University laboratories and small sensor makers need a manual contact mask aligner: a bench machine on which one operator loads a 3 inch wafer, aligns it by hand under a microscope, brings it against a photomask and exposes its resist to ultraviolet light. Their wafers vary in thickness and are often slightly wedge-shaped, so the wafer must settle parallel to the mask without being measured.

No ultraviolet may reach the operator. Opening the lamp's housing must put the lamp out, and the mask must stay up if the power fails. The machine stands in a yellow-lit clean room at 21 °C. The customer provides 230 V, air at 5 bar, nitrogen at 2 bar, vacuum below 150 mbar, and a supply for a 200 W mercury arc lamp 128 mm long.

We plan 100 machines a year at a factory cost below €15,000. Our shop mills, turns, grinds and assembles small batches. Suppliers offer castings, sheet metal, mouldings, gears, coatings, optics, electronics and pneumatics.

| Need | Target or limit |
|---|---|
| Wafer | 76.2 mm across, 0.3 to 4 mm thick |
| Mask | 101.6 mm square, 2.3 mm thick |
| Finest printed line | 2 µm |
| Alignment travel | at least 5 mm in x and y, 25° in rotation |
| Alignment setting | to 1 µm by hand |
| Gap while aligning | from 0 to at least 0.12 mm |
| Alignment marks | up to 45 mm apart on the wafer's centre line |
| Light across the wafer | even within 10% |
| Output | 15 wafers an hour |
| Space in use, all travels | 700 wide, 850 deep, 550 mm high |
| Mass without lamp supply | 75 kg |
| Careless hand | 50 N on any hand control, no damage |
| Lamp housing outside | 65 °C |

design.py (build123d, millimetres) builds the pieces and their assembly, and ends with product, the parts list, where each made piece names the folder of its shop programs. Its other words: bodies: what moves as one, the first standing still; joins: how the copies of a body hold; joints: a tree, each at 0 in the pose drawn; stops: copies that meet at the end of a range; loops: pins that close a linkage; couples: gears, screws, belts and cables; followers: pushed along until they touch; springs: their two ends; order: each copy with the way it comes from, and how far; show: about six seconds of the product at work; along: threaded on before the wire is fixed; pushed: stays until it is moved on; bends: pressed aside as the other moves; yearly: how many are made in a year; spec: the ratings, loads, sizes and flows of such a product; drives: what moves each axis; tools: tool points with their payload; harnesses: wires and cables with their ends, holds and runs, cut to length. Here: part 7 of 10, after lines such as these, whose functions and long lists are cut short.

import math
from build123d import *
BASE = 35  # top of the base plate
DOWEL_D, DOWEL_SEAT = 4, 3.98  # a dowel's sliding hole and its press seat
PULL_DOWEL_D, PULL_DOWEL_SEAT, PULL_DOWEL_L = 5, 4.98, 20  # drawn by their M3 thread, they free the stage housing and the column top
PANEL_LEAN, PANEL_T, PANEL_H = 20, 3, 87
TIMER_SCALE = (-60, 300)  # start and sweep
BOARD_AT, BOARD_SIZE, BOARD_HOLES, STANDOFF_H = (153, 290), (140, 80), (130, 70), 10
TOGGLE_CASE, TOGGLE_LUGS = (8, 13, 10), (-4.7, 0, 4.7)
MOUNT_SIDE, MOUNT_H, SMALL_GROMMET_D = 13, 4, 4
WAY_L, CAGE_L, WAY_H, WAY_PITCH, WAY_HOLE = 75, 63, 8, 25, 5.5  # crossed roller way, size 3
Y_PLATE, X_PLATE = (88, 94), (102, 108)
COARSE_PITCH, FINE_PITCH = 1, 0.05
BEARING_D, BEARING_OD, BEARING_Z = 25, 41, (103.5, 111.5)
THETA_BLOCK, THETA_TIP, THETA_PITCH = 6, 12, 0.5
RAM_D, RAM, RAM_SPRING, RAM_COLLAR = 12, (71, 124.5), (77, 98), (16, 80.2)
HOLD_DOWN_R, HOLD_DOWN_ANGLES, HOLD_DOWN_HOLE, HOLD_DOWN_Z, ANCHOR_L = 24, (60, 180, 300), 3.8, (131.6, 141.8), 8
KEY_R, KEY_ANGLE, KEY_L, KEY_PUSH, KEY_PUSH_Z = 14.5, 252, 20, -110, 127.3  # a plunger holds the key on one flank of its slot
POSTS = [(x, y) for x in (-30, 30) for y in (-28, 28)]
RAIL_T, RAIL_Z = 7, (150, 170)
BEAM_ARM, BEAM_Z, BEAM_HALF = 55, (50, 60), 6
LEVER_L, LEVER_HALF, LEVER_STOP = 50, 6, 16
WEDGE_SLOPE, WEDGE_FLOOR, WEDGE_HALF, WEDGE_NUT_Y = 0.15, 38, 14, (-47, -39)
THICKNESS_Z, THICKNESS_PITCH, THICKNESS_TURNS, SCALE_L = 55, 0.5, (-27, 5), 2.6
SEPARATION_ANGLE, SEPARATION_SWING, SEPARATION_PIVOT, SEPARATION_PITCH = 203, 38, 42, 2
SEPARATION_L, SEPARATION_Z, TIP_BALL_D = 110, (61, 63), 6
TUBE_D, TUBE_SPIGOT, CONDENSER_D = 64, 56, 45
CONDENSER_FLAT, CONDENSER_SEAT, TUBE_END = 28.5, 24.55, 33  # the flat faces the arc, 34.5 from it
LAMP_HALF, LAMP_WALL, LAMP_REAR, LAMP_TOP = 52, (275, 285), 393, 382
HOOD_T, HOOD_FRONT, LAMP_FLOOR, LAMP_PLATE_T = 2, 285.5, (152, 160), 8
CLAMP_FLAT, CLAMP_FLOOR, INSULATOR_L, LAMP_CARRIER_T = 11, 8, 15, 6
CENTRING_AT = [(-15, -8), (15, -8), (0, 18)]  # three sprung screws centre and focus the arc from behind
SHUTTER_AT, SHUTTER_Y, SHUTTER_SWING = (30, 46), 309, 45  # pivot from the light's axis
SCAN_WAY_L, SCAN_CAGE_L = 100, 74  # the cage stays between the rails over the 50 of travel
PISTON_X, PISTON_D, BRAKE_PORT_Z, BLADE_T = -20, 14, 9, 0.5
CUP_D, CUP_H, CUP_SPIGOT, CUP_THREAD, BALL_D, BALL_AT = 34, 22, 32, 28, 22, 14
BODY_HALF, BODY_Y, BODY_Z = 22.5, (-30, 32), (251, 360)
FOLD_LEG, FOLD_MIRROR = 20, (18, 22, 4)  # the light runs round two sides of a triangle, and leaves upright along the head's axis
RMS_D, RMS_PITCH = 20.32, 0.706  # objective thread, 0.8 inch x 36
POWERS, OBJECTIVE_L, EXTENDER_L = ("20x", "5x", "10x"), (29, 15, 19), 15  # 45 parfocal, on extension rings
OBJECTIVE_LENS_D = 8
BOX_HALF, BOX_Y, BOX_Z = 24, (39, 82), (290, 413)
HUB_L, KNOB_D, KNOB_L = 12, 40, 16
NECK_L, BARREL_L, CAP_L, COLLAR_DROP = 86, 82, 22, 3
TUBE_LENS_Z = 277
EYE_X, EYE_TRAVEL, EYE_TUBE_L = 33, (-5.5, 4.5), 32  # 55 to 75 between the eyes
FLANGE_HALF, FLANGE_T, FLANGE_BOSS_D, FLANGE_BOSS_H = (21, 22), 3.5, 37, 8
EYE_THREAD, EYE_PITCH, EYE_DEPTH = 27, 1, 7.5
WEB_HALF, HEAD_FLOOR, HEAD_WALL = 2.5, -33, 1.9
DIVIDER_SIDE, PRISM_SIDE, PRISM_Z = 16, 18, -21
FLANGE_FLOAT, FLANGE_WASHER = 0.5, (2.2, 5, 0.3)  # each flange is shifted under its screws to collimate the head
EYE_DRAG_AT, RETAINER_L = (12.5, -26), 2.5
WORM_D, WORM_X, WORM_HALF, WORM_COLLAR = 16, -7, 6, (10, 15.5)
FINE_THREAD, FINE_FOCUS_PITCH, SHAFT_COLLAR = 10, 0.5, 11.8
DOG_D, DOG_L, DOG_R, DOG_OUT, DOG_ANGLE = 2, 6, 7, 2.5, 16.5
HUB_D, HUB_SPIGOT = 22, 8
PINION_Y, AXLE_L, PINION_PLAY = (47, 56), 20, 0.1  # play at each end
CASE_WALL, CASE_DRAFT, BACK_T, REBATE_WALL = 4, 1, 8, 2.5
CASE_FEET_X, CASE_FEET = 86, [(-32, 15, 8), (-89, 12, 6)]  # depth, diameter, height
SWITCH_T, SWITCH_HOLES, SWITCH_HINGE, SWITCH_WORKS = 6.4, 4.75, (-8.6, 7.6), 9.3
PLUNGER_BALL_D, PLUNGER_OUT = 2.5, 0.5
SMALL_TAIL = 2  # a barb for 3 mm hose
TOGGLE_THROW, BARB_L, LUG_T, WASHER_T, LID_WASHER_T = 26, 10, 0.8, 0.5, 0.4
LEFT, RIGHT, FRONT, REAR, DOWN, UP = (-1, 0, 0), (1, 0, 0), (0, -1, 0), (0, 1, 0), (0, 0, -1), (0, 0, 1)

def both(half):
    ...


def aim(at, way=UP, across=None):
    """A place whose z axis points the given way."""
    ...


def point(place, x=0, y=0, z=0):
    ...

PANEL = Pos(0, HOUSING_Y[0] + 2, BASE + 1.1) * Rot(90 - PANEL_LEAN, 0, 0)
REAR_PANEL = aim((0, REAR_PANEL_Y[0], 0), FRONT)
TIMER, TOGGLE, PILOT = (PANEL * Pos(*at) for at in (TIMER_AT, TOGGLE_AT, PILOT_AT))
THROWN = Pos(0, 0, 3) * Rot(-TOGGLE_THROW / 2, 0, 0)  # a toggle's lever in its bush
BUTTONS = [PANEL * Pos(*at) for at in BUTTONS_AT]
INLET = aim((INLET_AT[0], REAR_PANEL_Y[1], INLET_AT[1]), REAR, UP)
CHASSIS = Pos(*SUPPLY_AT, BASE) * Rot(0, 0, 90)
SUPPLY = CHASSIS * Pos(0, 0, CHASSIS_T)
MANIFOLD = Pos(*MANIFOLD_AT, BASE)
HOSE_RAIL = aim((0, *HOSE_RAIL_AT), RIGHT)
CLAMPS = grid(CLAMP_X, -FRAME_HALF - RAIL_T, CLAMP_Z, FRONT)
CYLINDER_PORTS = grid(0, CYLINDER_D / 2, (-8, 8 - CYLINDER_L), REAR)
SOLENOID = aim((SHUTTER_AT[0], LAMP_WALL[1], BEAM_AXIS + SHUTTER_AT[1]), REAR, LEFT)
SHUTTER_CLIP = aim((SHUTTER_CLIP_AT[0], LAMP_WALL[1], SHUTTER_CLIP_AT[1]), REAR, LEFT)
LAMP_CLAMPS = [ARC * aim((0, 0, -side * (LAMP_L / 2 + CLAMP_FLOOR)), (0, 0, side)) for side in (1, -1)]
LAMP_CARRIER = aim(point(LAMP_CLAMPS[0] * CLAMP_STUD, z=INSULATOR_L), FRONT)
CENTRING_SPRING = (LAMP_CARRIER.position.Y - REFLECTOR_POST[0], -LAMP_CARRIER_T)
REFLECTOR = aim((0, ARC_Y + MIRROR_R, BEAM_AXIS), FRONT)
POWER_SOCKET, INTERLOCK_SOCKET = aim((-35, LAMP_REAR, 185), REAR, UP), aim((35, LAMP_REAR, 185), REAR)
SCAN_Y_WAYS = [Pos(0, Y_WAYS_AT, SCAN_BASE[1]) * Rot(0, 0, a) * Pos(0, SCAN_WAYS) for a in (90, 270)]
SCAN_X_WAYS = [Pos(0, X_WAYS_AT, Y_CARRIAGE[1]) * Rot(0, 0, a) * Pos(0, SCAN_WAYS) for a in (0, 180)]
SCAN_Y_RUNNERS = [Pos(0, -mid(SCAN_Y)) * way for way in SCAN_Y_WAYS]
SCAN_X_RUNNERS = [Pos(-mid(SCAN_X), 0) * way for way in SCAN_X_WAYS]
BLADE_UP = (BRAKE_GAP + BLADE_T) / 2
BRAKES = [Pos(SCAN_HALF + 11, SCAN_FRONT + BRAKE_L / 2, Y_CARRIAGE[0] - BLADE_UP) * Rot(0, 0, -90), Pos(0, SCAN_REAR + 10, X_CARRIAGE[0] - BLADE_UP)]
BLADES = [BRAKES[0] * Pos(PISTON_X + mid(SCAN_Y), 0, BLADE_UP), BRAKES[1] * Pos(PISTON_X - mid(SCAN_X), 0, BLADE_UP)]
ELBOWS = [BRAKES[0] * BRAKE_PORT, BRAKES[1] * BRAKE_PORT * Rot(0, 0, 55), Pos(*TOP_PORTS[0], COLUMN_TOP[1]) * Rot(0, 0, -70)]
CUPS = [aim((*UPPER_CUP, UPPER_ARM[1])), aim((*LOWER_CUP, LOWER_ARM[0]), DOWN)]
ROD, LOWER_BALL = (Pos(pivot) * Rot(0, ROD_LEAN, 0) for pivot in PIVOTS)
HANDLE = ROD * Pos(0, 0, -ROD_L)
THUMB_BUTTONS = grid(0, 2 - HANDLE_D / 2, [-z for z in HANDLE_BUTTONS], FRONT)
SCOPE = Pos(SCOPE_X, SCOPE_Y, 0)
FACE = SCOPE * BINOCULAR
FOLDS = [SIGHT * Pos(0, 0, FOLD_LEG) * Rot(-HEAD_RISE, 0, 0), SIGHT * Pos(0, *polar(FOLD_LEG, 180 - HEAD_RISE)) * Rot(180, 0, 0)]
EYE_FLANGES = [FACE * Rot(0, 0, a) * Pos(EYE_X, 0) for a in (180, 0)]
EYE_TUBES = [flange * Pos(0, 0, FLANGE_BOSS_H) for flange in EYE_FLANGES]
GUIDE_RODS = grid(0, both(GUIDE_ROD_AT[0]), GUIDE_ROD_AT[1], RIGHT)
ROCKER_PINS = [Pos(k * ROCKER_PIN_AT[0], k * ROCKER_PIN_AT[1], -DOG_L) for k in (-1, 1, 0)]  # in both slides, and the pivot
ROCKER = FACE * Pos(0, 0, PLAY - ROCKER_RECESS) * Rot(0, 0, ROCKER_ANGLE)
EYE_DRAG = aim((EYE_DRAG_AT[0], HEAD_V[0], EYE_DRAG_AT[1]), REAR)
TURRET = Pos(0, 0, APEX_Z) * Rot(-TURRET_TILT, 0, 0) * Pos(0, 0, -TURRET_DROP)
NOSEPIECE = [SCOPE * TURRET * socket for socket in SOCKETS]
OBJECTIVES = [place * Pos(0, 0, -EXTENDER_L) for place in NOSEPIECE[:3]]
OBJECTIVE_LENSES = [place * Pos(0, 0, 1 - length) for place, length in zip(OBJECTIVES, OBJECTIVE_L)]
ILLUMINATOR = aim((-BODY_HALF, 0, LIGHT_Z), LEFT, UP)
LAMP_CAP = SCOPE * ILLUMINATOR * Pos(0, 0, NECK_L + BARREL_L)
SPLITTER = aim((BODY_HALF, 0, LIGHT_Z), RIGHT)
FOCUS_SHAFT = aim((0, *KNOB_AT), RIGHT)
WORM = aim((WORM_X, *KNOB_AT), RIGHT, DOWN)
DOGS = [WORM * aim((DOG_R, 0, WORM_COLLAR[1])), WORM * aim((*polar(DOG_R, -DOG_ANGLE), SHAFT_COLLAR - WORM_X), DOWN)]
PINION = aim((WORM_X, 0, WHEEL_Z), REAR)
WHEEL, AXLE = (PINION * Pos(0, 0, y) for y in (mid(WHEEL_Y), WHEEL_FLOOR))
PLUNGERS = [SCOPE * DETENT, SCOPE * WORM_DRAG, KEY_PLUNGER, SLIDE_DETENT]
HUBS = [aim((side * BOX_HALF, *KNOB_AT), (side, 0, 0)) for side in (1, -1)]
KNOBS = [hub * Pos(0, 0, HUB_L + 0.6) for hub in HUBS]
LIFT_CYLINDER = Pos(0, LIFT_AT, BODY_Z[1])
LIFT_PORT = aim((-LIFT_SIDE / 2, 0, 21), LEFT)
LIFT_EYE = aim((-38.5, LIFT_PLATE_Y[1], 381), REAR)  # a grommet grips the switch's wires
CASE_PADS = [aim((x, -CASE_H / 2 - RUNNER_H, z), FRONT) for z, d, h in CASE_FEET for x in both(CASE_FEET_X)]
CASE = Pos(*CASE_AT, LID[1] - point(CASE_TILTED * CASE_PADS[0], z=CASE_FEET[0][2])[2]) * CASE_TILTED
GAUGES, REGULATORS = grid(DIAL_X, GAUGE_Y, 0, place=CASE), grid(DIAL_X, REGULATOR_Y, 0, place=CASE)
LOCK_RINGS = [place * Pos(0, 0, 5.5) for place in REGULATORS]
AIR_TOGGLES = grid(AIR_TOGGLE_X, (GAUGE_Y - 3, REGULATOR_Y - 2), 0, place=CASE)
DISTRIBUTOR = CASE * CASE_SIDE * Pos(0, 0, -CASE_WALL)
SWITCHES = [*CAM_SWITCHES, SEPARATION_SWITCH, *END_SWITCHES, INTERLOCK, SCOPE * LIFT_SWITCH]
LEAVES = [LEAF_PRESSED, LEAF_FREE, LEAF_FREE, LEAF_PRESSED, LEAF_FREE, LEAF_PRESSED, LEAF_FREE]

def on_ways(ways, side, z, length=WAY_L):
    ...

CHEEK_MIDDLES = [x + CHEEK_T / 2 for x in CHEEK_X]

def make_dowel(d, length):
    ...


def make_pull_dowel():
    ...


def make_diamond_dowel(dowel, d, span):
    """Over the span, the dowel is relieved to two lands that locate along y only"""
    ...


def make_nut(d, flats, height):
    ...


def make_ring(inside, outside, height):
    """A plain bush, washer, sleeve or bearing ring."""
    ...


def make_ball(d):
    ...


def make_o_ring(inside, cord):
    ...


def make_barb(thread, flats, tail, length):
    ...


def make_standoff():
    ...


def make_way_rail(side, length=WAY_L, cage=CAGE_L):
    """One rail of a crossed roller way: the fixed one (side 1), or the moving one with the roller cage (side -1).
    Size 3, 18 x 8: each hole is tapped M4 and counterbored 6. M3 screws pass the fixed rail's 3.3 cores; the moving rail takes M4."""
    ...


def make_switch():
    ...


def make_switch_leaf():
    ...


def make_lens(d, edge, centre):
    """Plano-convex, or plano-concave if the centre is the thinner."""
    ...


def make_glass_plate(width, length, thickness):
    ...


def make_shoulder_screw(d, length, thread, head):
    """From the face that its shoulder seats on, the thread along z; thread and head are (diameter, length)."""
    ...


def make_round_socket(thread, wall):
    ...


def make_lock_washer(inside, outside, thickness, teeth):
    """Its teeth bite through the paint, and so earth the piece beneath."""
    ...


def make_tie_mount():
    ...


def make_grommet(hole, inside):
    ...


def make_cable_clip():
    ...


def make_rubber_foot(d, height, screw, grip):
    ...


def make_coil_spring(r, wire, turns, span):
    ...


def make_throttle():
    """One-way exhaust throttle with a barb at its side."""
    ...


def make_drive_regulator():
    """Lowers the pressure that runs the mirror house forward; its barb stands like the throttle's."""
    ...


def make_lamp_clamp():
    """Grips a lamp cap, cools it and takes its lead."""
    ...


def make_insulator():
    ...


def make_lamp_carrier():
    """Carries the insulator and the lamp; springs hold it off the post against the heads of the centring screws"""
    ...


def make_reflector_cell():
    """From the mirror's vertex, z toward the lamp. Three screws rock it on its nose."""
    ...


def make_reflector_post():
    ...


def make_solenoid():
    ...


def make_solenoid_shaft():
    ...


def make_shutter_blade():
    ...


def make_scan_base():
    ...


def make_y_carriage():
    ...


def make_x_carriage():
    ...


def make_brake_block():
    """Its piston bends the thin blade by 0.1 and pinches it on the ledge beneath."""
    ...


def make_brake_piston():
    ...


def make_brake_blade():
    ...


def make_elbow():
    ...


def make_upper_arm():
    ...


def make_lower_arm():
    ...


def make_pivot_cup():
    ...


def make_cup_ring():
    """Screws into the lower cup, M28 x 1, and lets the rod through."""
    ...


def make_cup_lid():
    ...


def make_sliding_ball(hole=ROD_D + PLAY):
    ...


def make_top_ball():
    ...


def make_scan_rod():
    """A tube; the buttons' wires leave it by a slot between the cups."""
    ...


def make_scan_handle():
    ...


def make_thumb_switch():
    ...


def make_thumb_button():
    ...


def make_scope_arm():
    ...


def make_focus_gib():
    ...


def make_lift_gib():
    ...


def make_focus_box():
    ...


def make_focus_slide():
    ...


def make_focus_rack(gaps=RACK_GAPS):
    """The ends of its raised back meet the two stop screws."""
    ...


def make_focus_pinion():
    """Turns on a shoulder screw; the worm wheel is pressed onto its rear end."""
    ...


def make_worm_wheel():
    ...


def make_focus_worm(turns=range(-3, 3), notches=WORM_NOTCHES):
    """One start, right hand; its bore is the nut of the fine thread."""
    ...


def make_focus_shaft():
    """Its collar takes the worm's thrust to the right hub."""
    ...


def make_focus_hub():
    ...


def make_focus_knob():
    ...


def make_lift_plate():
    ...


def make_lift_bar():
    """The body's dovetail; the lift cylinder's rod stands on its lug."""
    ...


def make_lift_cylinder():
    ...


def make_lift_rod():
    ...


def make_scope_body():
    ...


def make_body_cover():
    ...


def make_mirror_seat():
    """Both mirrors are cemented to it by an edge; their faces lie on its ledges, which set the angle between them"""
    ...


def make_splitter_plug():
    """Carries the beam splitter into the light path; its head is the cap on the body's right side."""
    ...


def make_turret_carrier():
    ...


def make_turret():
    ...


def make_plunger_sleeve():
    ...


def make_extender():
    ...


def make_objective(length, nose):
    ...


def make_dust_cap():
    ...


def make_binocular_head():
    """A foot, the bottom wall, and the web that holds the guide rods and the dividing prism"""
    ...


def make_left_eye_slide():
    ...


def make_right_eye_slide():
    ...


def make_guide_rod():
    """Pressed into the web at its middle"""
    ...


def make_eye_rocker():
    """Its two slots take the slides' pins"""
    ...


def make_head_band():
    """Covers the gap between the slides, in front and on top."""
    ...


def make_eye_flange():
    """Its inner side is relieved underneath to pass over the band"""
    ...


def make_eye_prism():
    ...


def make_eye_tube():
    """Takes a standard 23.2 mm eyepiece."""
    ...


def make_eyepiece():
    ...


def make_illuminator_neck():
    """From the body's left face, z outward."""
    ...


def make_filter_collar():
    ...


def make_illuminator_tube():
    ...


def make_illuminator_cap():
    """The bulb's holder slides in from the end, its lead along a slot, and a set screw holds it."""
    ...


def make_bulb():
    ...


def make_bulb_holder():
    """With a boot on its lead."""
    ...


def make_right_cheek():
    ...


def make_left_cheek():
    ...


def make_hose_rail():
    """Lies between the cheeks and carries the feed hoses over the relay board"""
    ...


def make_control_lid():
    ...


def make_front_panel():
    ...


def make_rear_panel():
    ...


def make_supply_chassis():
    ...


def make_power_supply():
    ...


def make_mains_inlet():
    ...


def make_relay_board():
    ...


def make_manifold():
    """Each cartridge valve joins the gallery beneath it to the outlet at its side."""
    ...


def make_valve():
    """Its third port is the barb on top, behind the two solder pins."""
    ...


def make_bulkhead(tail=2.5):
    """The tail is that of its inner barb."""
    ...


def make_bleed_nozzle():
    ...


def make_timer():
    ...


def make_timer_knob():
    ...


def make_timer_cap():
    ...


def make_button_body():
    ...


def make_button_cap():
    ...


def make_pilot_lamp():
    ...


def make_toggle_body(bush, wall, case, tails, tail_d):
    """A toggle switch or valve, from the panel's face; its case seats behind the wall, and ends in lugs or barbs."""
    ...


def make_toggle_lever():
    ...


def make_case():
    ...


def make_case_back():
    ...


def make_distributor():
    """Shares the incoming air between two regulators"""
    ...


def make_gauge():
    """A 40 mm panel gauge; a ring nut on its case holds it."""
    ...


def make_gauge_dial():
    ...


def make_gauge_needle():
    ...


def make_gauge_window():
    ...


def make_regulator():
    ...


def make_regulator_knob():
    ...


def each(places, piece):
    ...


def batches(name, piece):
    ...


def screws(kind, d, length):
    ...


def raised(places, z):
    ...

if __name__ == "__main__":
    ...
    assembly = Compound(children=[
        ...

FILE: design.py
        *each(LAMP_CLAMPS, make_lamp_clamp()),  # Lamp clamp
        LAMP_CARRIER * make_insulator(),  # Insulator-1
        LAMP_CARRIER * make_lamp_carrier(),  # Lamp carrier-1
        *each([LAMP_CARRIER * Pos(*at, CENTRING_SPRING[0]) for at in CENTRING_AT], make_coil_spring(2.75, 0.8, 5, CENTRING_SPRING)),  # Centring spring
        Location() * make_reflector_post(),  # Reflector post-1
        REFLECTOR * make_reflector_cell(),  # Reflector cell-1
        REFLECTOR * Pos(0, 0, -3) * make_lens(45, 12, 3),  # Reflector-1
        POWER_SOCKET * make_round_socket(20, HOOD_T),  # Lamp supply socket-1
        INTERLOCK_SOCKET * make_round_socket(16, HOOD_T),  # Interlock socket-1
        SOLENOID * make_solenoid(),  # Shutter solenoid-1
        SOLENOID * make_solenoid_shaft(),  # Solenoid shaft-1
        SOLENOID * Pos(0, 0, SHUTTER_Y - LAMP_WALL[1]) * make_shutter_blade(),  # Shutter blade-1
        SOLENOID * Pos(0, 0, SHUTTER_Y - LAMP_WALL[1] + 0.8) * make_nut(4, 7, 3.2),  # Shutter nut-1
        SHUTTER_CLIP * make_cable_clip(),  # Cable clip-1

        Location() * make_scan_base(),  # Scan base-1
        Location() * make_y_carriage(),  # Y carriage-1
        Location() * make_x_carriage(),  # X carriage-1
        *each(SCAN_Y_WAYS + SCAN_X_WAYS, make_way_rail(1, SCAN_WAY_L)),  # Fixed scan rail
        *each(SCAN_Y_RUNNERS + SCAN_X_RUNNERS, make_way_rail(-1, SCAN_WAY_L, SCAN_CAGE_L)),  # Moving scan rail
        *each(BRAKES, make_brake_block()),  # Brake block
        *each([brake * Pos(PISTON_X, 0, BLADE_UP) for brake in BRAKES], make_brake_piston()),  # Brake piston
        *each([brake * Pos(PISTON_X, 0, BLADE_UP + 3.5) for brake in BRAKES], make_o_ring(11, 1.5)),  # Piston seal
        *each(BLADES, make_brake_blade()),  # Brake blade
        *each(ELBOWS, make_elbow()),  # Elbow
        Location() * make_upper_arm(),  # Upper arm-1
        Location() * make_lower_arm(),  # Lower arm-1
        *each(CUPS, make_pivot_cup()),  # Pivot cup
        CUPS[0] * make_cup_lid(),  # Cup lid-1
        CUPS[1] * make_cup_ring(),  # Cup ring-1
        ROD * make_top_ball(),  # Top ball-1
        LOWER_BALL * make_sliding_ball(),  # Sliding ball-1
        ROD * make_scan_rod(),  # Scan rod-1
        HANDLE * make_scan_handle(),  # Scan handle-1
        *each([HANDLE * place for place in THUMB_BUTTONS], make_thumb_switch()),  # Thumb switch
        *each([HANDLE * place for place in THUMB_BUTTONS], make_thumb_button()),  # Thumb button

        SCOPE * make_scope_arm(),  # Scope arm-1
        SCOPE * make_focus_box(),  # Focus box-1
        SCOPE * make_focus_slide(),  # Focus slide-1
        SCOPE * make_focus_gib(),  # Focus gib-1
        SCOPE * make_focus_rack(),  # Focus rack-1
        SCOPE * PINION * make_focus_pinion(),  # Focus pinion-1
        SCOPE * WHEEL * make_worm_wheel(),  # Worm wheel-1
        SCOPE * AXLE * make_shoulder_screw(6, AXLE_L, (5, 8), (10, 4.5)),  # Pinion axle-1
        SCOPE * WORM * make_focus_worm(),  # Focus worm-1
        SCOPE * FOCUS_SHAFT * make_focus_shaft(),  # Focus shaft-1
        *each([SCOPE * dog for dog in raised(DOGS, DOG_OUT - DOG_L)], make_dowel(DOG_D, DOG_L)),  # Dog pin
        *each([SCOPE * hub for hub in HUBS], make_focus_hub()),  # Focus hub
        *each([SCOPE * hub * Pos(0, 0, HUB_L) for hub in HUBS], make_ring(8.4, 16, 0.5)),  # Focus wave washer
        *each([SCOPE * knob for knob in KNOBS], make_focus_knob()),  # Focus knob
        SCOPE * make_lift_plate(),  # Lift plate-1
        SCOPE * make_lift_bar(),  # Lift bar-1
        SCOPE * make_lift_gib(),  # Lift gib-1
        SCOPE * LIFT_CYLINDER * make_lift_cylinder(),  # Lift cylinder-1
        SCOPE * LIFT_CYLINDER * make_lift_rod(),  # Lift rod-1
        SCOPE * make_scope_body(),  # Scope body-1
        SCOPE * make_body_cover(),  # Body cover-1
        SCOPE * make_mirror_seat(),  # Mirror seat-1
        *each([SCOPE * fold for fold in FOLDS], make_glass_plate(*FOLD_MIRROR)),  # Folding mirror
        SCOPE * SPLITTER * make_splitter_plug(),  # Splitter plug-1
        SCOPE * SPLITTER * Pos(0, 0, -BODY_HALF - 6) * make_glass_plate(12, 12, 12),  # Beam splitter-1
        SCOPE * aim((0, 0, TUBE_LENS_Z), DOWN) * make_lens(15.9, 4, 4.2),  # Tube lens-1
        SCOPE * make_turret_carrier(),  # Turret carrier-1
        SCOPE * TURRET * make_turret(),  # Turret-1
        SCOPE * TURRET * make_shoulder_screw(6, 12, (5, 8), (10, 4.5)),  # Turret screw-1
        *each(PLUNGERS, make_plunger_sleeve()),  # Ball plunger body
        *each(raised(PLUNGERS, PLUNGER_BALL_D / 2 - PLUNGER_OUT), make_ball(PLUNGER_BALL_D)),  # Ball plunger ball
        *each(NOSEPIECE[:3], make_extender()),  # Extension ring
        OBJECTIVES[0] * make_objective(OBJECTIVE_L[0], 14),  # Objective 20x-1
        OBJECTIVES[1] * make_objective(OBJECTIVE_L[1], 17),  # Objective 5x-1
        OBJECTIVES[2] * make_objective(OBJECTIVE_L[2], 15),  # Objective 10x-1
        NOSEPIECE[3] * make_dust_cap(),  # Dust cap-1
        OBJECTIVE_LENSES[0] * make_lens(OBJECTIVE_LENS_D, 1.5, 3.5),  # Objective lens 20x-1
        OBJECTIVE_LENSES[1] * make_lens(OBJECTIVE_LENS_D, 1.5, 1.9),  # Objective lens 5x-1
        OBJECTIVE_LENSES[2] * make_lens(OBJECTIVE_LENS_D, 1.5, 2.3),  # Objective lens 10x-1
        FACE * make_binocular_head(),  # Binocular head-1

        *each([FACE * rod for rod in GUIDE_RODS], make_guide_rod()),  # Guide rod
        FACE * Pos(0, 0, PRISM_Z - DIVIDER_SIDE / 2) * make_glass_plate(DIVIDER_SIDE, DIVIDER_SIDE, DIVIDER_SIDE),  # Dividing prism-1
        FACE * make_left_eye_slide(),  # Left eye slide-1
        FACE * make_right_eye_slide(),  # Right eye slide-1
        *each(raised(EYE_FLANGES, PRISM_Z), make_eye_prism()),  # Eye prism
        *batches("Flange washer", make_ring(*FLANGE_WASHER)),  # Flange washer
        *each([FACE * pin for pin in ROCKER_PINS], make_dowel(DOG_D, DOG_L)),  # Rocker pin
        ROCKER * make_eye_rocker(),  # Eye rocker-1
        FACE * EYE_DRAG * make_shoulder_screw(4, RETAINER_L, (3, 5), (7, 1.3)),  # Retaining screw-1
        FACE * EYE_DRAG * Pos(0, 0, -HEAD_WALL - 0.5) * make_ring(4.3, 9, 0.5),  # Eye wave washer-1
        FACE * make_head_band(),  # Head band-1
        *each(EYE_FLANGES, make_eye_flange()),  # Eye flange
        *each(EYE_TUBES, make_eye_tube()),  # Eye tube
        *each(raised(EYE_TUBES, EYE_TUBE_L), make_eyepiece()),  # Eyepiece
        *each(raised(EYE_TUBES, EYE_TUBE_L + 17), make_lens(14, 1.5, 2.8)),  # Eye lens
        SCOPE * ILLUMINATOR * make_illuminator_neck(),  # Illuminator neck-1
        SCOPE * ILLUMINATOR * Pos(-COLLAR_DROP, 0) * make_filter_collar(),  # Filter collar-1
        SCOPE * ILLUMINATOR * Pos(0, 0, NECK_L) * make_illuminator_tube(),  # Illuminator tube-1
        SCOPE * ILLUMINATOR * Pos(0, 0, NECK_L + 6) * make_lens(20.6, 1.7, 4.7),  # Collector lens-1
        LAMP_CAP * make_illuminator_cap(),  # Illuminator cap-1
        LAMP_CAP * make_bulb(),  # Microscope bulb-1
        LAMP_CAP * make_bulb_holder(),  # Bulb holder-1

        Pos(CHEEK_MIDDLES[0], 0) * make_left_cheek(),  # Left cheek-1
        Pos(CHEEK_MIDDLES[1], 0) * make_right_cheek(),  # Right cheek-1
        HOSE_RAIL * make_hose_rail(),  # Hose rail-1
        Location() * make_control_lid(),  # Control lid-1
        PANEL * make_front_panel(),  # Front panel-1
        REAR_PANEL * make_rear_panel(),  # Rear panel-1
        CHASSIS * make_supply_chassis(),  # Supply chassis-1
        SUPPLY * make_power_supply(),  # Power supply-1
        INLET * make_mains_inlet(),  # Mains inlet-1
        Pos(*BOARD_AT, BASE + STANDOFF_H) * make_relay_board(),  # Relay board-1
        MANIFOLD * make_manifold(),  # Manifold-1
        *batches("Bulkhead union", make_bulkhead()),  # Bulkhead union
        *batches("Reducing union", make_bulkhead(SMALL_TAIL)),  # Reducing union
        TIMER * make_timer(),  # Timer-1
        TIMER * Rot(0, 0, TIMER_SCALE[0]) * make_timer_knob(),  # Timer knob-1
        TIMER * make_timer_cap(),  # Timer knob cap-1
        BUTTONS[0] * make_button_body(),  # Start button-1
        BUTTONS[0] * make_button_cap(),  # Start button cap-1
        *each(BUTTONS[1:], make_button_body()),  # Push button
        *each(BUTTONS[1:], make_button_cap()),  # Push button cap
        PILOT * make_pilot_lamp(),  # Contact lamp-1
        TOGGLE * make_toggle_body(6, PANEL_T, TOGGLE_CASE, TOGGLE_LUGS, 1.2),  # Range switch-1
        TOGGLE * THROWN * make_toggle_lever(),  # Range switch lever-1
        TOGGLE * make_nut(6, 8, 2),  # Panel nut M6-1

        CASE * make_case(),  # Case-1
        CASE * make_case_back(),  # Case back-1
        *each([CASE * pad for pad in CASE_PADS[:2]], make_rubber_foot(*CASE_FEET[0][1:], 3, 3)),  # Case front foot
        *each([CASE * pad for pad in CASE_PADS[2:]], make_rubber_foot(*CASE_FEET[1][1:], 3, 3)),  # Case rear foot
        DISTRIBUTOR * make_distributor(),  # Distributor-1
        *each(GAUGES, make_gauge()),  # Gauge
        *each(GAUGES, make_gauge_dial()),  # Gauge dial
        *each([gauge * Rot(0, 0, 225) for gauge in GAUGES], make_gauge_needle()),  # Gauge needle
        *each(GAUGES, make_gauge_window()),  # Gauge window
        *each(raised(GAUGES, -CASE_WALL - 4), make_ring(40, 47, 4)),  # Gauge ring nut
        REGULATORS[0] * make_regulator(),  # Regulator-1
        *each(REGULATORS[1:], make_regulator()),  # Low regulator
        REGULATORS[0] * make_regulator_knob(),  # Regulator knob-1
        *each(REGULATORS[1:], make_regulator_knob()),  # Low regulator knob
        LOCK_RINGS[0] * make_ring(25, 27.8, 5),  # Regulator lock ring-1
        *each(LOCK_RINGS[1:], make_ring(25, 27.8, 5)),  # Low regulator lock ring
        *each(REGULATORS, make_ring(28, 34, 4)),  # Regulator nut
        *each(AIR_TOGGLES, make_toggle_body(10, CASE_WALL, (16, 16, 26), both(4.5), 2.8)),  # Toggle valve
        *each([toggle * THROWN for toggle in AIR_TOGGLES], make_toggle_lever()),  # Toggle valve lever
        *each(AIR_TOGGLES, make_nut(10, 14, 3)),  # Panel nut M10

        *each(SWITCHES, make_switch()),  # Microswitch
        *each([switch * Pos(*SWITCH_HINGE) * Rot(0, 0, angle) for switch, angle in zip(SWITCHES, LEAVES)], make_switch_leaf()),  # Microswitch leaf
        *batches("Solenoid valve", make_valve()),  # Solenoid valve
        *batches("Mask valve", make_valve()),  # Mask valve
        *batches("Throttle", make_throttle()),  # Throttle
        *batches("Drive regulator", make_drive_regulator()),  # Drive regulator
        *batches("Barb M3", make_barb(3, 4.5, SMALL_TAIL, 6)),  # Barb M3
        *batches("Small barb M5", make_barb(5, 7, SMALL_TAIL, BARB_L)),  # Small barb M5
        *batches("Bleed nozzle", make_bleed_nozzle()),  # Bleed nozzle
        *batches("Barb M5", make_barb(5, 7, 2.5, BARB_L)),  # Barb M5
        *batches("Restrictor", make_barb(5, 7, 2.5, BARB_L)),  # Restrictor
        *batches("Drive restrictor", make_barb(5, 7, 2.5, BARB_L)),  # Drive restrictor
        *batches("Check valve", make_barb(5, 7, 2.5, BARB_L)),  # Check valve
        *batches("Standoff", make_standoff()),  # Standoff
        *batches("Lock washer", make_lock_washer(4.3, 8, WASHER_T, 11)),  # Lock washer
        *batches("Lid washer", make_lock_washer(3.2, 6, LID_WASHER_T, 9)),  # Lid washer
        *batches("Earth nut", make_nut(4, 7, 3.2)),  # Earth nut
        *batches("Baffle nut", make_nut(3, 5.5, 2.4)),  # Baffle nut
        *batches("Tie mount", make_tie_mount()),  # Tie mount
        SCOPE * LIFT_EYE * make_grommet(SMALL_GROMMET_D, 2.5),  # Small grommet-1
        *batches("Dowel 4x18", make_dowel(4, 18)),  # Dowel 4x18
        *batches("Pull dowel", make_pull_dowel()),  # Pull dowel
        *batches("Diamond dowel", make_diamond_dowel(make_dowel(DOWEL_D, 18), DOWEL_D, (10, 18))),  # Diamond dowel
        *batches("Diamond pull dowel", make_diamond_dowel(make_pull_dowel(), PULL_DOWEL_D, (0, PULL_DOWEL_L / 2))),  # Diamond pull dowel
        *batches("Lock nut M20", make_nut(20, 24, 4)),  # Lock nut M20
        *batches("Panel nut M8", make_nut(8, 10, 2)),  # Panel nut M8
        *batches("Panel nut M16", make_nut(16, 19, 2.5)),  # Panel nut M16
        *screws("Button", 3, 6),  # Button screw M3x6
        *screws("Button", 3, 8),  # Button screw M3x8
        *screws("Button", 4, 8),  # Button screw M4x8
        *screws("Button", 4, 10),  # Button screw M4x10
        *screws("Cap", 2, 6),  # Cap screw M2x6
        *screws("Cap", 2, 10),  # Cap screw M2x10
        *screws("Cap", 2, 16),  # Cap screw M2x16
        *screws("Cap", 3, 8),  # Cap screw M3x8
        *screws("Cap", 3, 10),  # Cap screw M3x10
        *screws("Cap", 3, 12),  # Cap screw M3x12
        *screws("Cap", 3, 16),  # Cap screw M3x16
        *screws("Cap", 3, 20),  # Cap screw M3x20
        *screws("Cap", 3, 30),  # Cap screw M3x30
        *screws("Cap", 4, 10),  # Cap screw M4x10
        *screws("Cap", 4, 12),  # Cap screw M4x12
        *screws("Cap", 4, 16),  # Cap screw M4x16
        *screws("Cap", 4, 25),  # Cap screw M4x25
        *screws("Cap", 4, 60),  # Cap screw M4x60
        *screws("Cap", 5, 12),  # Cap screw M5x12
        *screws("Cap", 5, 16),  # Cap screw M5x16
        *screws("Cap", 5, 20),  # Cap screw M5x20
        *screws("Cap", 6, 20),  # Cap screw M6x20
        *screws("Countersunk", 3, 6),  # Countersunk screw M3x6
        *screws("Countersunk", 3, 8),  # Countersunk screw M3x8
        *screws("Countersunk", 3, 10),  # Countersunk screw M3x10
        *screws("Countersunk", 3, 12),  # Countersunk screw M3x12
        *screws("Countersunk", 3, 16),  # Countersunk screw M3x16
        *screws("Countersunk", 4, 10),  # Countersunk screw M4x10
        *screws("Countersunk", 4, 16),  # Countersunk screw M4x16
        *screws("Countersunk", 5, 12),  # Countersunk screw M5x12
        *screws("Set", 3, 3),  # Set screw M3x3
        *screws("Set", 3, 4),  # Set screw M3x4
        *screws("Set", 3, 5),  # Set screw M3x5
        *screws("Set", 3, 8),  # Set screw M3x8
        *screws("Set", 3, 12),  # Set screw M3x12
        *screws("Set", 3, 20),  # Set screw M3x20
        *screws("Set", 4, 3),  # Set screw M4x3
        *screws("Set", 4, 4),  # Set screw M4x4
        *screws("Set", 4, 6),  # Set screw M4x6
        *screws("Set", 4, 10),  # Set screw M4x10
        *screws("Set", 4, 16),  # Set screw M4x16
        *screws("Set", 5, 5),  # Set screw M5x5
        *screws("Set", 5, 6),  # Set screw M5x6
        *screws("Set", 6, 6),  # Set screw M6x6
        *screws("Set", 10, 6),  # Set screw M10x6
    ])


# Pieces

ALU, ALU_SHEET, ALU_CAST, IRON = "aluminium 6061-T6", "aluminium 5052-H32", "aluminium A356", "cast iron"
STEEL, FREE_STEEL, SHAFT_STEEL, CASE_STEEL = "mild steel S235", "free-cutting steel 11SMnPb30", "steel C45", "case-hardening steel 16MnCr5"
STAINLESS, HARD_STAINLESS, STAINLESS_SHEET, SPRING_STAINLESS = "stainless steel 303", "stainless steel 420", "stainless steel 304", "stainless spring steel 301"
RACE_STAINLESS = "stainless steel 440C"
BRASS, BRONZE, ACETAL = "brass C360", "phosphor bronze", "acetal (POM)"
RED, CREAM, BEIGE, BLACK_PAINT = "#c4120f paint", "#c2bd9a paint", "#b5ad80 paint", "#1c1d1d paint"
BLACK, BLACKENED, CHROME, SATIN = "#1c1d1d anodised", "blackened steel", "chrome", "anodised aluminium"
BLACK_PLASTIC, GREY_PLASTIC, WHITE_PLASTIC, RED_PLASTIC = "black plastic", "#b4b8b6 plastic", "white plastic", "#b5122b plastic"


def made(material, finish=None, *threads, **more):
    return {"material": material, "finish": finish or material, **({"threads": list(threads)} if threads else {}), **more}


def bought(name, material, finish, grams, *threads, **more):
    return {"bought": name, "grams": grams, **made(material, finish, *threads, **more)}


def male(d, pitch, span, place=Location()):
    return {"male": True, "d": d, "pitch": pitch, "from": point(place, z=span[0]), "to": point(place, z=span[1])}


def female(d, pitch, span, place=Location()):
    return {**male(d, pitch, span, place), "male": False}


def objective(power, aperture, grams):
    unit = f"microscope objective {power}, NA {aperture}, long working distance, 45 parfocal, RMS thread"
    return {f"Objective {power}": bought(unit, "brass", CHROME, grams, male(RMS_D, RMS_PITCH, (0, 4.5))),
            f"Objective lens {power}": bought(unit, "glass", "clear", 0.3)}


def hard_dowel(d, length, grams):
    return bought(f"hardened dowel pin {d} m6 x {length}, steel, ISO 8734", "hardened steel, 60 HRC", "ground steel", grams)


def panel_nut(d, pitch, flats, height, grams):
    return bought(f"thin panel nut M{d}x{pitch}, hexagon {flats}, {height} thick, brass", "brass", "nickel", grams, female(d, pitch, (0, height)))


ROLLER_WAY = "crossed roller linear guide, size 3, 75 long, 0.6 kN"
SCAN_WAY = "crossed roller linear guide, size 3, 100 long, 52 stroke, 0.75 kN"
MICROMETER = "differential micrometer head, 6 mm at 1 mm a turn, fine 0.05 mm a turn"
THETA_HEAD_UNIT = "micrometer head 10 mm, 0.5 mm a turn, ball tip"
THETA_BEARING = "crossed roller bearing 25 x 41 x 8, split outer ring, 3.83 kN"
MIRROR_CYLINDER = "round air cylinder 20 x 70, double acting, 188 N at 6 bar"
SHORT_CYLINDER = "compact air cylinder 16 x 10, single acting, 115 N at 6 bar"
ROTARY_SOLENOID = "rotary solenoid actuator 25 mm, 45 degrees, spring return, 24 V 4 W"
ARC_LAMP = "mercury short-arc lamp 200 W, 57 V, 128 long"
MICROSWITCH = "microswitch 20 x 10 with leaf lever, 5 A, 2.8 mm lugs"
THUMB_SWITCH = "miniature push button switch M7, momentary, 1 A 30 V"
START_BUTTON, PUSH_BUTTON = (f"lit push button switch 16 mm, oblong, {action}, 24 V, 3 A" for action in ("momentary", "latching"))
RANGE_SWITCH = "miniature changeover toggle switch, M6 bush, 3 A"
PANEL_TIMER = "analogue panel timer 72 x 72, 0.1 s to 30 min, 24 V DC 2 W"
PLUNGER = "threaded ball plunger M4, 2.5 mm ball, 6 N"
EYEPIECE = "wide-field eyepiece 10x, 23.2 mm barrel"
BULB_UNIT = "microscope bulb 6 V 15 W in a 16 mm holder with lead"
GAUGE = "panel pressure gauge 40 mm, 0 to 6 bar, back entry with barb"
REGULATOR = "miniature pressure regulator, panel mounted, 0.2 to 7 bar, with barbs"
LOW_REGULATOR = "miniature relieving pressure regulator, panel mounted, 0.1 to 2 bar, 10 bar inlet, with barbs"
BUTTON_VALVE = "hand push-button cartridge valve 2/2, normally closed, M8, for air and vacuum"
TOGGLE_VALVE = "toggle valve 3/2, panel mounted M10, 8 bar"

PIECES = {
    "Base plate": made(STEEL, RED),
    "Foot": bought("rubber foot 50 x 17, screw hole M6, 68 kg", "rubber", "black rubber", 36),
    "Column": made(IRON, CREAM),
    "Hatch cover": made("steel DC01", CREAM),
    "Column top": made(STEEL, CREAM),
    "Illuminator socket": bought("round panel socket M12, 2 poles, 5 A", "brass", "nickel", 9, male(12, 1, (-14, 0)), male(12, 1, (2, 7))),
    "Head socket": bought("round panel socket M12, 8 poles, 2 A", "brass", "nickel", 9, male(12, 1, (-14, 0)), male(12, 1, (2, 7))),
    "Head plug": bought("angled cable plug M12, 8 poles, 2 A", "brass", "nickel", 18, female(12, 1, (2.5, 7))),
    "Illuminator plug": bought("round cable plug M12, 2 poles, 5 A", "brass", "nickel", 14, female(12, 1, (2.5, 7))),

    "Shaft bush": bought("sintered bronze bush 10 x 14 x 10", "sintered bronze", "bronze", 5),
    "Contact shaft": made(SHAFT_STEEL),
    "Contact cam": made(SHAFT_STEEL),
    "Switch cam": made(BRASS),
    "Contact lever": made(STAINLESS, None, female(6, 1, (0, 10), Pos(0, -LEVER_L))),
    "Lever handle": made(ALU, BLACK, male(6, 1, (-9, -2))),
    "Wedge guide": made(IRON),
    "Wedge": made(BRONZE, None, female(6, THICKNESS_PITCH, WEDGE_NUT_Y, aim((0, 0, THICKNESS_Z), REAR))),
    "Thickness spindle": made(STAINLESS, None, male(6, THICKNESS_PITCH, (-38, -14.5))),
    "Thickness knob": made(BRASS, CHROME),
    "Thickness lock": bought("knurled thumb screw M3 x 12", "steel", BLACKENED, 2, male(3, 0.5, (-12, 0))),
    "Fulcrum": {"bought": "ISO2338 6x35"},
    "Beam": made(SHAFT_STEEL, BLACKENED, female(16, SEPARATION_PITCH, both(5), Pos(0, -BEAM_ARM))),
    "Separation screw": made(BRONZE, None, male(16, SEPARATION_PITCH, (BEAM_Z[0] - 1, SEPARATION_Z[0])), male(10, 1, (SEPARATION_Z[1], RAM[0] - 2))),
    "Tip ball": bought("bearing ball 6 mm, grade 10", "bearing steel", "ground steel", 0.9),
    "Separation arm": made(STAINLESS_SHEET),
    "Separation spring": bought("extension spring 0.6 x 5.6, free length 22, 22 coils, initial tension 1.5 N", "spring steel", None, 0.85),
    "Lever hub": made(BRONZE),
    "Lever pivot screw": bought("low-head shoulder screw 8 x 14, M6", "stainless steel", None, 12, male(6, 1, (0, 6))),
    "Lever wave washer": bought("wave spring washer 8.4 x 15 x 0.3, 150 N", "spring steel", None, 0.3),
    "Lever cover": made("steel DC01", CREAM),
    "Separation lever": made(SPRING_STAINLESS),
    "Separation nut": {"bought": "ISO4035 M10x1"},
    "Separation stop": {"bought": "ISO2338 4x10"},
    "Stop link": made(STAINLESS_SHEET),
    "Stop link screw": bought("knurled thumb screw M4 x 10, high head", "stainless steel", None, 9, male(4, 0.7, (-10, 0))),

    "Stage housing": made(IRON, CREAM),
    "Stage collar": made(ALU, CREAM),
    "Fixed rail": bought(ROLLER_WAY, "bearing steel", "ground steel", 33),
    "Moving rail": bought(ROLLER_WAY, "bearing steel", "ground steel", 38, *[female(4, 0.7, (WAY_H - 4.5, WAY_H), hole) for hole in on_ways([Location()], -1, 0)]),
    "Y plate": made(STEEL, BLACKENED),
    "Preload bar": made(STEEL, BLACKENED),
    "X plate": made(STEEL, BLACKENED, *[female(5, 0.8, X_PLATE, Pos(*at)) for at in POSTS]),
    "Anvil": made(CASE_STEEL),
    "Spring post": bought("grooved anchor post M4 for extension springs", "stainless steel", None, 1.2, male(4, 0.7, (-4, 0))),
    "Return spring": bought("extension spring 0.8 x 5.8, free length 28, 25 coils, initial tension 3 N", "spring steel", None, 1.7),
    "Theta spring": bought("extension spring 0.8 x 5.8, free length 23, 17 coils", "spring steel", None, 1.2),
    "Micrometer sleeve": bought(MICROMETER, "steel", "satin chrome", 55, male(12, 0.5, (-8, 0)), female(8, COARSE_PITCH, (0, 36))),
    "Micrometer thimble": bought(MICROMETER, "steel", "satin chrome", 70, male(8, COARSE_PITCH, (10, 39)), female(6.5, FINE_PITCH, (39, 63))),
    "Micrometer spindle": bought(MICROMETER, "steel", "satin chrome", 40, male(6.5, FINE_PITCH, (40, 63))),
    "Theta bearing outer ring": bought(THETA_BEARING, "bearing steel", "ground steel", 29),
    "Theta bearing inner ring": bought(THETA_BEARING, "bearing steel", "ground steel", 21),
    "Bearing cap": made(BRONZE),
    "Theta lever": made(STEEL, "nickel"),
    "Theta wave washer": bought("wave spring washer 58.5 x 65.5 x 0.3, 60 N", "spring steel", None, 1.6),
    "Theta stop pin": {"bought": "ISO2338 4x10"},
    "Theta micrometer sleeve": bought(THETA_HEAD_UNIT, "steel", "satin chrome", 18, male(8, 0.5, (-10, 0)), female(5, THETA_PITCH, (-10, 28))),
    "Theta micrometer thimble": bought(THETA_HEAD_UNIT, "steel", "satin chrome", 35, male(5, THETA_PITCH, (0, 32.7))),
    "Fine arm": made(SHAFT_STEEL, BLACKENED),
    "Ram sleeve": made(RACE_STAINLESS, None, male(BEARING_D, 1, (RAM_SPRING[1], BEARING_Z[0]))),
    "Sleeve nut": made(FREE_STEEL, BLACKENED, female(BEARING_D, 1, (0, 4))),
    "Ram": made(RACE_STAINLESS),
    "Ball cage": bought("ball cage for a rotary stroke bearing, 12 x 17 x 24.5, 2.5 mm balls", "brass", None, 16),
    "Ram key": hard_dowel(DOWEL_D, KEY_L, 2),
    "Ram spring": bought("compression spring 1.2 x 24.4, free length 45, 4 coils", "spring steel", None, 2.6),
    "Head base": made(STAINLESS),
    "Bladder": bought("inflatable ring bladder 40 x 4, silicone, 3 bar", "silicone", "white rubber", 1),
    "Levelling head": made(STAINLESS),
    "Levelling pin": made(HARD_STAINLESS),
    "Pin piston": made(BRONZE),
    "Centre post": made(STAINLESS),
    "Bore plug": bought("cylindrical roller 7.5 x 7.5, DIN 5402", "hardened steel", None, 2.6),
    "Retaining screw": bought("low-head shoulder screw 4 x 2.5, M3", "stainless steel", None, 0.9, male(3, 0.5, (0, 5))),
    "O-ring 3.5x1": {"bought": "ORING 3.5x1"},
    "O-ring 5x1": {"bought": "ORING 5x1"},
    "O-ring 12x1": {"bought": "ORING 12x1"},
    "Anchor pin": hard_dowel(DOG_D, ANCHOR_L, 0.2),
    "Hold-down spring": bought("extension spring 0.35 x 2.95, free length 8.5, 11 coils, initial tension 0.6 N", SPRING_STAINLESS, None, 0.08),
    "Levelling screw": bought("cup-point set screw M4 x 3", "hardened steel", BLACKENED, 0.2, male(4, 0.7, (0, 3))),
    "Vacuum seal": bought("silicone bellows seal 7, one fold, free height 4.2, 0.3 N", "silicone", "white rubber", 0.06),
    "Levelling plate": made(HARD_STAINLESS),
    "Tray post": made(STAINLESS, None, male(5, 0.8, (-6, -1.6))),
    "Tray": made(ALU, CREAM),
    "Transport slide": made(ALU, RED),
    "Slide gib": made(ACETAL, WHITE_PLASTIC),
    "Finger grip": made(ALU, RED),
    "Grip valve": bought(BUTTON_VALVE, "brass", CHROME, 4.5, male(8, 0.75, (-5, 0))),
    "Grip button": bought(BUTTON_VALVE, "brass", CHROME, 1),
    "Chuck": made(ALU, "#8f918b hard anodised"),
    "Top frame": made(STEEL, CREAM, *[female(5, 0.8, (-RAIL_T - 11, -RAIL_T), clamp) for clamp in CLAMPS]),
    "Rear rail": made(STAINLESS),
    "Clamp rail": made(STAINLESS),
    "End block": made(STAINLESS),
    "Clamp screw": made(STAINLESS, None, male(5, 0.8, (-15, -2))),
    "Clamp grip": made(ALU, BLACK),
    "Mask holder": made(HARD_STAINLESS, "polished stainless steel"),
    "Mask rim": bought("self-adhesive ring 87 x 97 x 1, soft black EPDM", "rubber", "black rubber", 1.7),

    "Dovetail way": made("nitriding steel 31CrMoV9"),
    "Saddle": made(IRON, CREAM),
    "Saddle gib": made(BRONZE),
    "Roller fork": made(BRASS),
    "Roller axle": {"bought": "ISO2338 4x12"},
    "Roller inner ring": {"bought": "BEARING 624"},
    "Roller outer ring": {"bought": "BEARING 624"},
    "Roller spring": bought("compression spring 0.8 x 5, free length 21.5, 9 coils", "spring steel", None, 0.5),
    "Oiler": bought("cup head lubricating nipple M6, DIN 3405 A", "brass", None, 2, male(6, 1, (-5, 0))),
    "Wiper": made("rubber PU", "black rubber"),
    "Wiper plate": made(STAINLESS_SHEET),
    "Drive lug": made(STEEL, BLACKENED),
    "Cylinder bracket": made(ALU),
    "Drive cylinder": bought(MIRROR_CYLINDER, "aluminium", None, 150, male(20, 1.5, (0, 13)), *[female(5, 0.8, (-5, 0), port) for port in CYLINDER_PORTS]),
    "Drive rod": bought(MIRROR_CYLINDER, "stainless steel", None, 80, male(8, 1.25, (22, 39))),
    "Rod nut": {"bought": "ISO4035 M8"},
    "Mirror house": made(ALU_CAST, CREAM, inside=BLACK_PAINT),
    "Mirror cover": made(ALU, CREAM),
    "Turning mirror": bought("front surface mirror 84 x 110 x 3, UV enhanced", "glass", CHROME, 69),
    "Side cover": made(ALU, CREAM),
    "Lens plate": made(ALU, BLACK),
    "Lens cell": made(ALU, BLACK),
    "Lens skirt": bought("self-adhesive ring 84 x 94 x 2.5, soft black EPDM", "rubber", "black rubber", 4),
    "Front lens": bought("plano-convex lens 82, f 450, UV glass", "glass", "clear", 63),
    "Lens spacer": made(ALU, BLACK),
    "Light tube": made(ALU, BLACK, female(CONDENSER_D + 2, 1, (CONDENSER_FLAT - 1, TUBE_END))),
    "Condenser lens": bought("plano-convex lens 45, f 65, fused silica", "quartz glass", "clear", 26),
    "Condenser ring": made(ALU, BLACK, male(CONDENSER_D + 2, 1, (0, 4))),

    "Lamp wall": made(ALU, RED),
    "Lamp hood": made(ALU_SHEET, RED, inside=BLACK_PAINT),
    "Lamp floor": made(ALU, BLACK),
    "Lamp roof": made(ALU, RED),
    "Lamp baffle": made(ALU_SHEET, BLACK),
    "Port cover": made(ALU, RED),
    "Lamp fan": bought("axial fan 60 x 60 x 15 with finger guard, 24 V 2 W, 30 m3/h", "PBT", BLACK_PLASTIC, 45),
    "Fan baffle": made(ALU_SHEET, BLACK),
    "Baffle nut": {"bought": "ISO4032 M3"},
    "Thermostat": bought("bimetal thermal cut-out, opens at 75 C, M4 stud, 10 A", "ceramic steatite", "white ceramic", 8, male(4, 0.7, (-6, 0))),
    "Hinge block": made(ALU, RED),
    "Hinge pin": {"bought": "ISO2338 5x30"},
    "Latch block": made(ALU, RED),
    "Mercury lamp": bought(ARC_LAMP, "quartz glass", "clear", 15),
    "Electrode": bought(ARC_LAMP, "brass", "nickel", 12),
    "Lamp clamp": made(BRASS, "nickel"),
    "Insulator": bought("steatite standoff insulator 20 x 15, M5 male-female", "ceramic steatite", "white ceramic", 12,
                        male(5, 0.8, (INSULATOR_L, INSULATOR_L + 6)), female(5, 0.8, (0, 7))),
    "Lamp carrier": made(ALU, BLACK),
    "Centring spring": bought("compression spring 0.8 x 6.3, free length 15, 5 coils", SPRING_STAINLESS, None, 0.35),
    "Reflector post": made(ALU, BLACK),
    "Reflector cell": made(ALU, BLACK),
    "Reflector": bought("concave mirror 45, radius 32, UV enhanced", "glass", CHROME, 28),
    "Lamp supply socket": bought("round high-voltage panel socket M20, 2 poles and earth 11 apart, shrouded cups, 10 A, 10 kV pulse", "brass", "nickel", 22,
                                 male(20, 1.5, (-6, 0))),
    "Interlock socket": bought("round panel socket M16, 4 poles and earth, 5 A, 60 V", "brass", "nickel", 16, male(16, 1, (-6, 0))),
    "Shutter solenoid": bought(ROTARY_SOLENOID, "steel", "zinc steel", 42, *[female(3, 0.5, (0, 5.5), Pos(x, 0)) for x in both(8)]),
    "Solenoid shaft": bought(ROTARY_SOLENOID, "steel", None, 5, male(4, 0.7, (0, 5), Pos(0, 0, SHUTTER_Y - LAMP_WALL[1]))),
    "Shutter blade": made(STAINLESS_SHEET),
    "Shutter nut": {"bought": "ISO4032 M4"},

    "Scan base": made(ALU, CREAM),
    "Y carriage": made(ALU, CREAM),
    "X carriage": made(ALU, CREAM),
    "Fixed scan rail": bought(SCAN_WAY, "bearing steel", "ground steel", 44),
    "Moving scan rail": bought(SCAN_WAY, "bearing steel", "ground steel", 50,
                               *[female(4, 0.7, (WAY_H - 4.5, WAY_H), hole) for hole in on_ways([Location()], -1, 0, SCAN_WAY_L)]),
    "Brake block": made(ALU, CREAM),
    "Brake piston": made(BRASS),
    "Piston seal": {"bought": "ORING 11x1.5"},
    "Brake blade": made(SPRING_STAINLESS),
    "Elbow": bought("push-in elbow M5, 4 mm tube, swivelling, 10 bar", "PBT", BLACK_PLASTIC, 5, male(5, 0.8, (-4, 0))),
    "Upper arm": made(ALU, CREAM),
    "Lower arm": made(ALU, CREAM),
    "Pivot cup": made(ALU, CREAM, female(28, 1, (BALL_AT, CUP_H))),
    "Cup lid": made(ALU, CREAM, male(28, 1, (BALL_AT + 2, CUP_H))),
    "Cup ring": made(ALU, CREAM, male(28, 1, (BALL_AT + 2, CUP_H))),
    "Top ball": made(BRONZE),
    "Sliding ball": made(BRONZE),
    "Scan rod": made("hardened shaft steel", CHROME),
    "Scan handle": made(ALU, BLACK),
    "Thumb switch": bought(THUMB_SWITCH, "brass", "nickel", 3, male(7, 0.75, (-5, 0))),
    "Thumb button": bought(THUMB_SWITCH, "PA6", RED_PLASTIC, 0.3),

    "Scope arm": made(ALU, CREAM),
    "Focus box": made(ALU, CREAM),
    "Focus slide": made(SHAFT_STEEL),
    "Focus gib": made(BRONZE),
    "Focus rack": made(SHAFT_STEEL),
    "Focus pinion": made(BRONZE),
    "Worm wheel": made(BRONZE),
    "Pinion axle": bought("shoulder screw 6 x 20, M5", "hardened steel", BLACKENED, 8, male(5, 0.8, (0, 8))),
    "Focus worm": made(SHAFT_STEEL, None, female(FINE_THREAD, FINE_FOCUS_PITCH, (-WORM_HALF, WORM_COLLAR[1]))),
    "Focus shaft": made(STAINLESS, None, male(FINE_THREAD, FINE_FOCUS_PITCH, (HUB_SPIGOT - BOX_HALF, SHAFT_COLLAR - 1))),
    "Dog pin": hard_dowel(DOG_D, DOG_L, 0.15),
    "Focus hub": made(BRASS, "satin chrome"),
    "Focus wave washer": {"bought": "DIN137 M8"},
    "Focus knob": made(ALU, "#b4b8b6 paint"),
    "Lift plate": made(ALU, SATIN),
    "Lift bar": made(SHAFT_STEEL, BLACK_PAINT),  # baked PTFE sliding coat
    "Lift gib": made(BRONZE),
    "Lift cylinder": bought(SHORT_CYLINDER, "aluminium", BLACK, 50, female(5, 0.8, (-5, 0), LIFT_PORT)),
    "Lift rod": bought(SHORT_CYLINDER, "stainless steel", None, 15, male(4, 0.7, (-11, -5))),
    "Scope body": made(ALU, CREAM),
    "Body cover": made(ALU_SHEET, CREAM),
    "Mirror seat": made(ALU, BLACK),
    "Folding mirror": bought("front surface mirror 18 x 22 x 4", "glass", CHROME, 4),
    "Splitter plug": made(ALU, "#b4b8b6 paint"),
    "Beam splitter": bought("beam splitter cube 12", "glass", "clear", 4),
    "Tube lens": bought("achromatic tube lens 15.9, f 300", "glass", "clear", 2),
    "Turret carrier": made(ALU, BLACK),
    "Turret": made(BRASS, CHROME),
    "Turret screw": bought("shoulder screw 6 x 12, M5", "steel", BLACKENED, 6, male(5, 0.8, (0, 8))),
    "Ball plunger body": bought(PLUNGER, "mild steel", BLACKENED, 0.67, male(4, 0.7, (0.2, 9.2))),
    "Ball plunger ball": bought(PLUNGER, "hardened steel", None, 0.06),
    **objective("20x", 0.4, 60),
    **objective("5x", 0.1, 32),
    **objective("10x", 0.2, 40),
    "Extension ring": bought("objective extension ring 15 mm, RMS thread", "brass", CHROME, 24, male(RMS_D, RMS_PITCH, (0, 4.5)),
                             female(RMS_D, RMS_PITCH, (-EXTENDER_L, 6 - EXTENDER_L))),
    "Dust cap": bought("nosepiece dust cap, RMS thread", "ABS", BLACK_PLASTIC, 1.5, male(RMS_D, RMS_PITCH, (0, 4))),
    "Binocular head": made(ALU, BLACK_PAINT),
    "Guide rod": made(STAINLESS),
    "Dividing prism": bought("beam-dividing prism 16 for a binocular tube, cemented", "glass", "clear", 10),
    "Left eye slide": made(ALU, BLACK_PAINT),
    "Right eye slide": made(ALU, BLACK_PAINT),
    "Eye prism": bought("right-angle prism 18", "glass", "clear", 7),
    "Flange washer": {"bought": "ISO7089 M2"},
    "Rocker pin": {"bought": "ISO2338 2x6"},
    "Eye rocker": made(STAINLESS_SHEET),
    "Eye wave washer": {"bought": "DIN137 M4"},
    "Head band": made(ALU_SHEET, BLACK_PAINT),
    "Eye flange": made(ALU, BLACK, female(EYE_THREAD, EYE_PITCH, (0, FLANGE_BOSS_H))),
    "Eye tube": made(ALU, BLACK, male(EYE_THREAD, EYE_PITCH, (-EYE_DEPTH, 0))),
    "Eyepiece": bought(EYEPIECE, "aluminium", BLACK, 35),

    "Eye lens": bought(EYEPIECE, "glass", "clear", 1),
    "Illuminator neck": made(ALU, BLACK, male(22, 1, (NECK_L, NECK_L + 6))),
    "Filter collar": made(ALU, BLACK),
    "Illuminator tube": made(ALU, BLACK, female(22, 1, (0, 6)), female(22, 1, (BARREL_L - 7, BARREL_L))),
    "Collector lens": bought("collector lens 20.6, f 40, yellow glass", "glass", "clear", 3),
    "Illuminator cap": made(ALU, BLACK, male(22, 1, (-6, 0))),
    "Microscope bulb": bought(BULB_UNIT, "glass", "clear", 4),
    "Bulb holder": bought(BULB_UNIT, "aluminium", BLACK, 14),

    "Left cheek": made(ALU, CREAM),
    "Right cheek": made(ALU, CREAM),
    "Hose rail": made(ACETAL, WHITE_PLASTIC),
    "Control lid": made("steel DC01", CREAM),
    "Front panel": made(ALU_SHEET, SATIN),
    "Rear panel": made(ALU_SHEET, SATIN),
    "Supply chassis": made(ALU_SHEET),
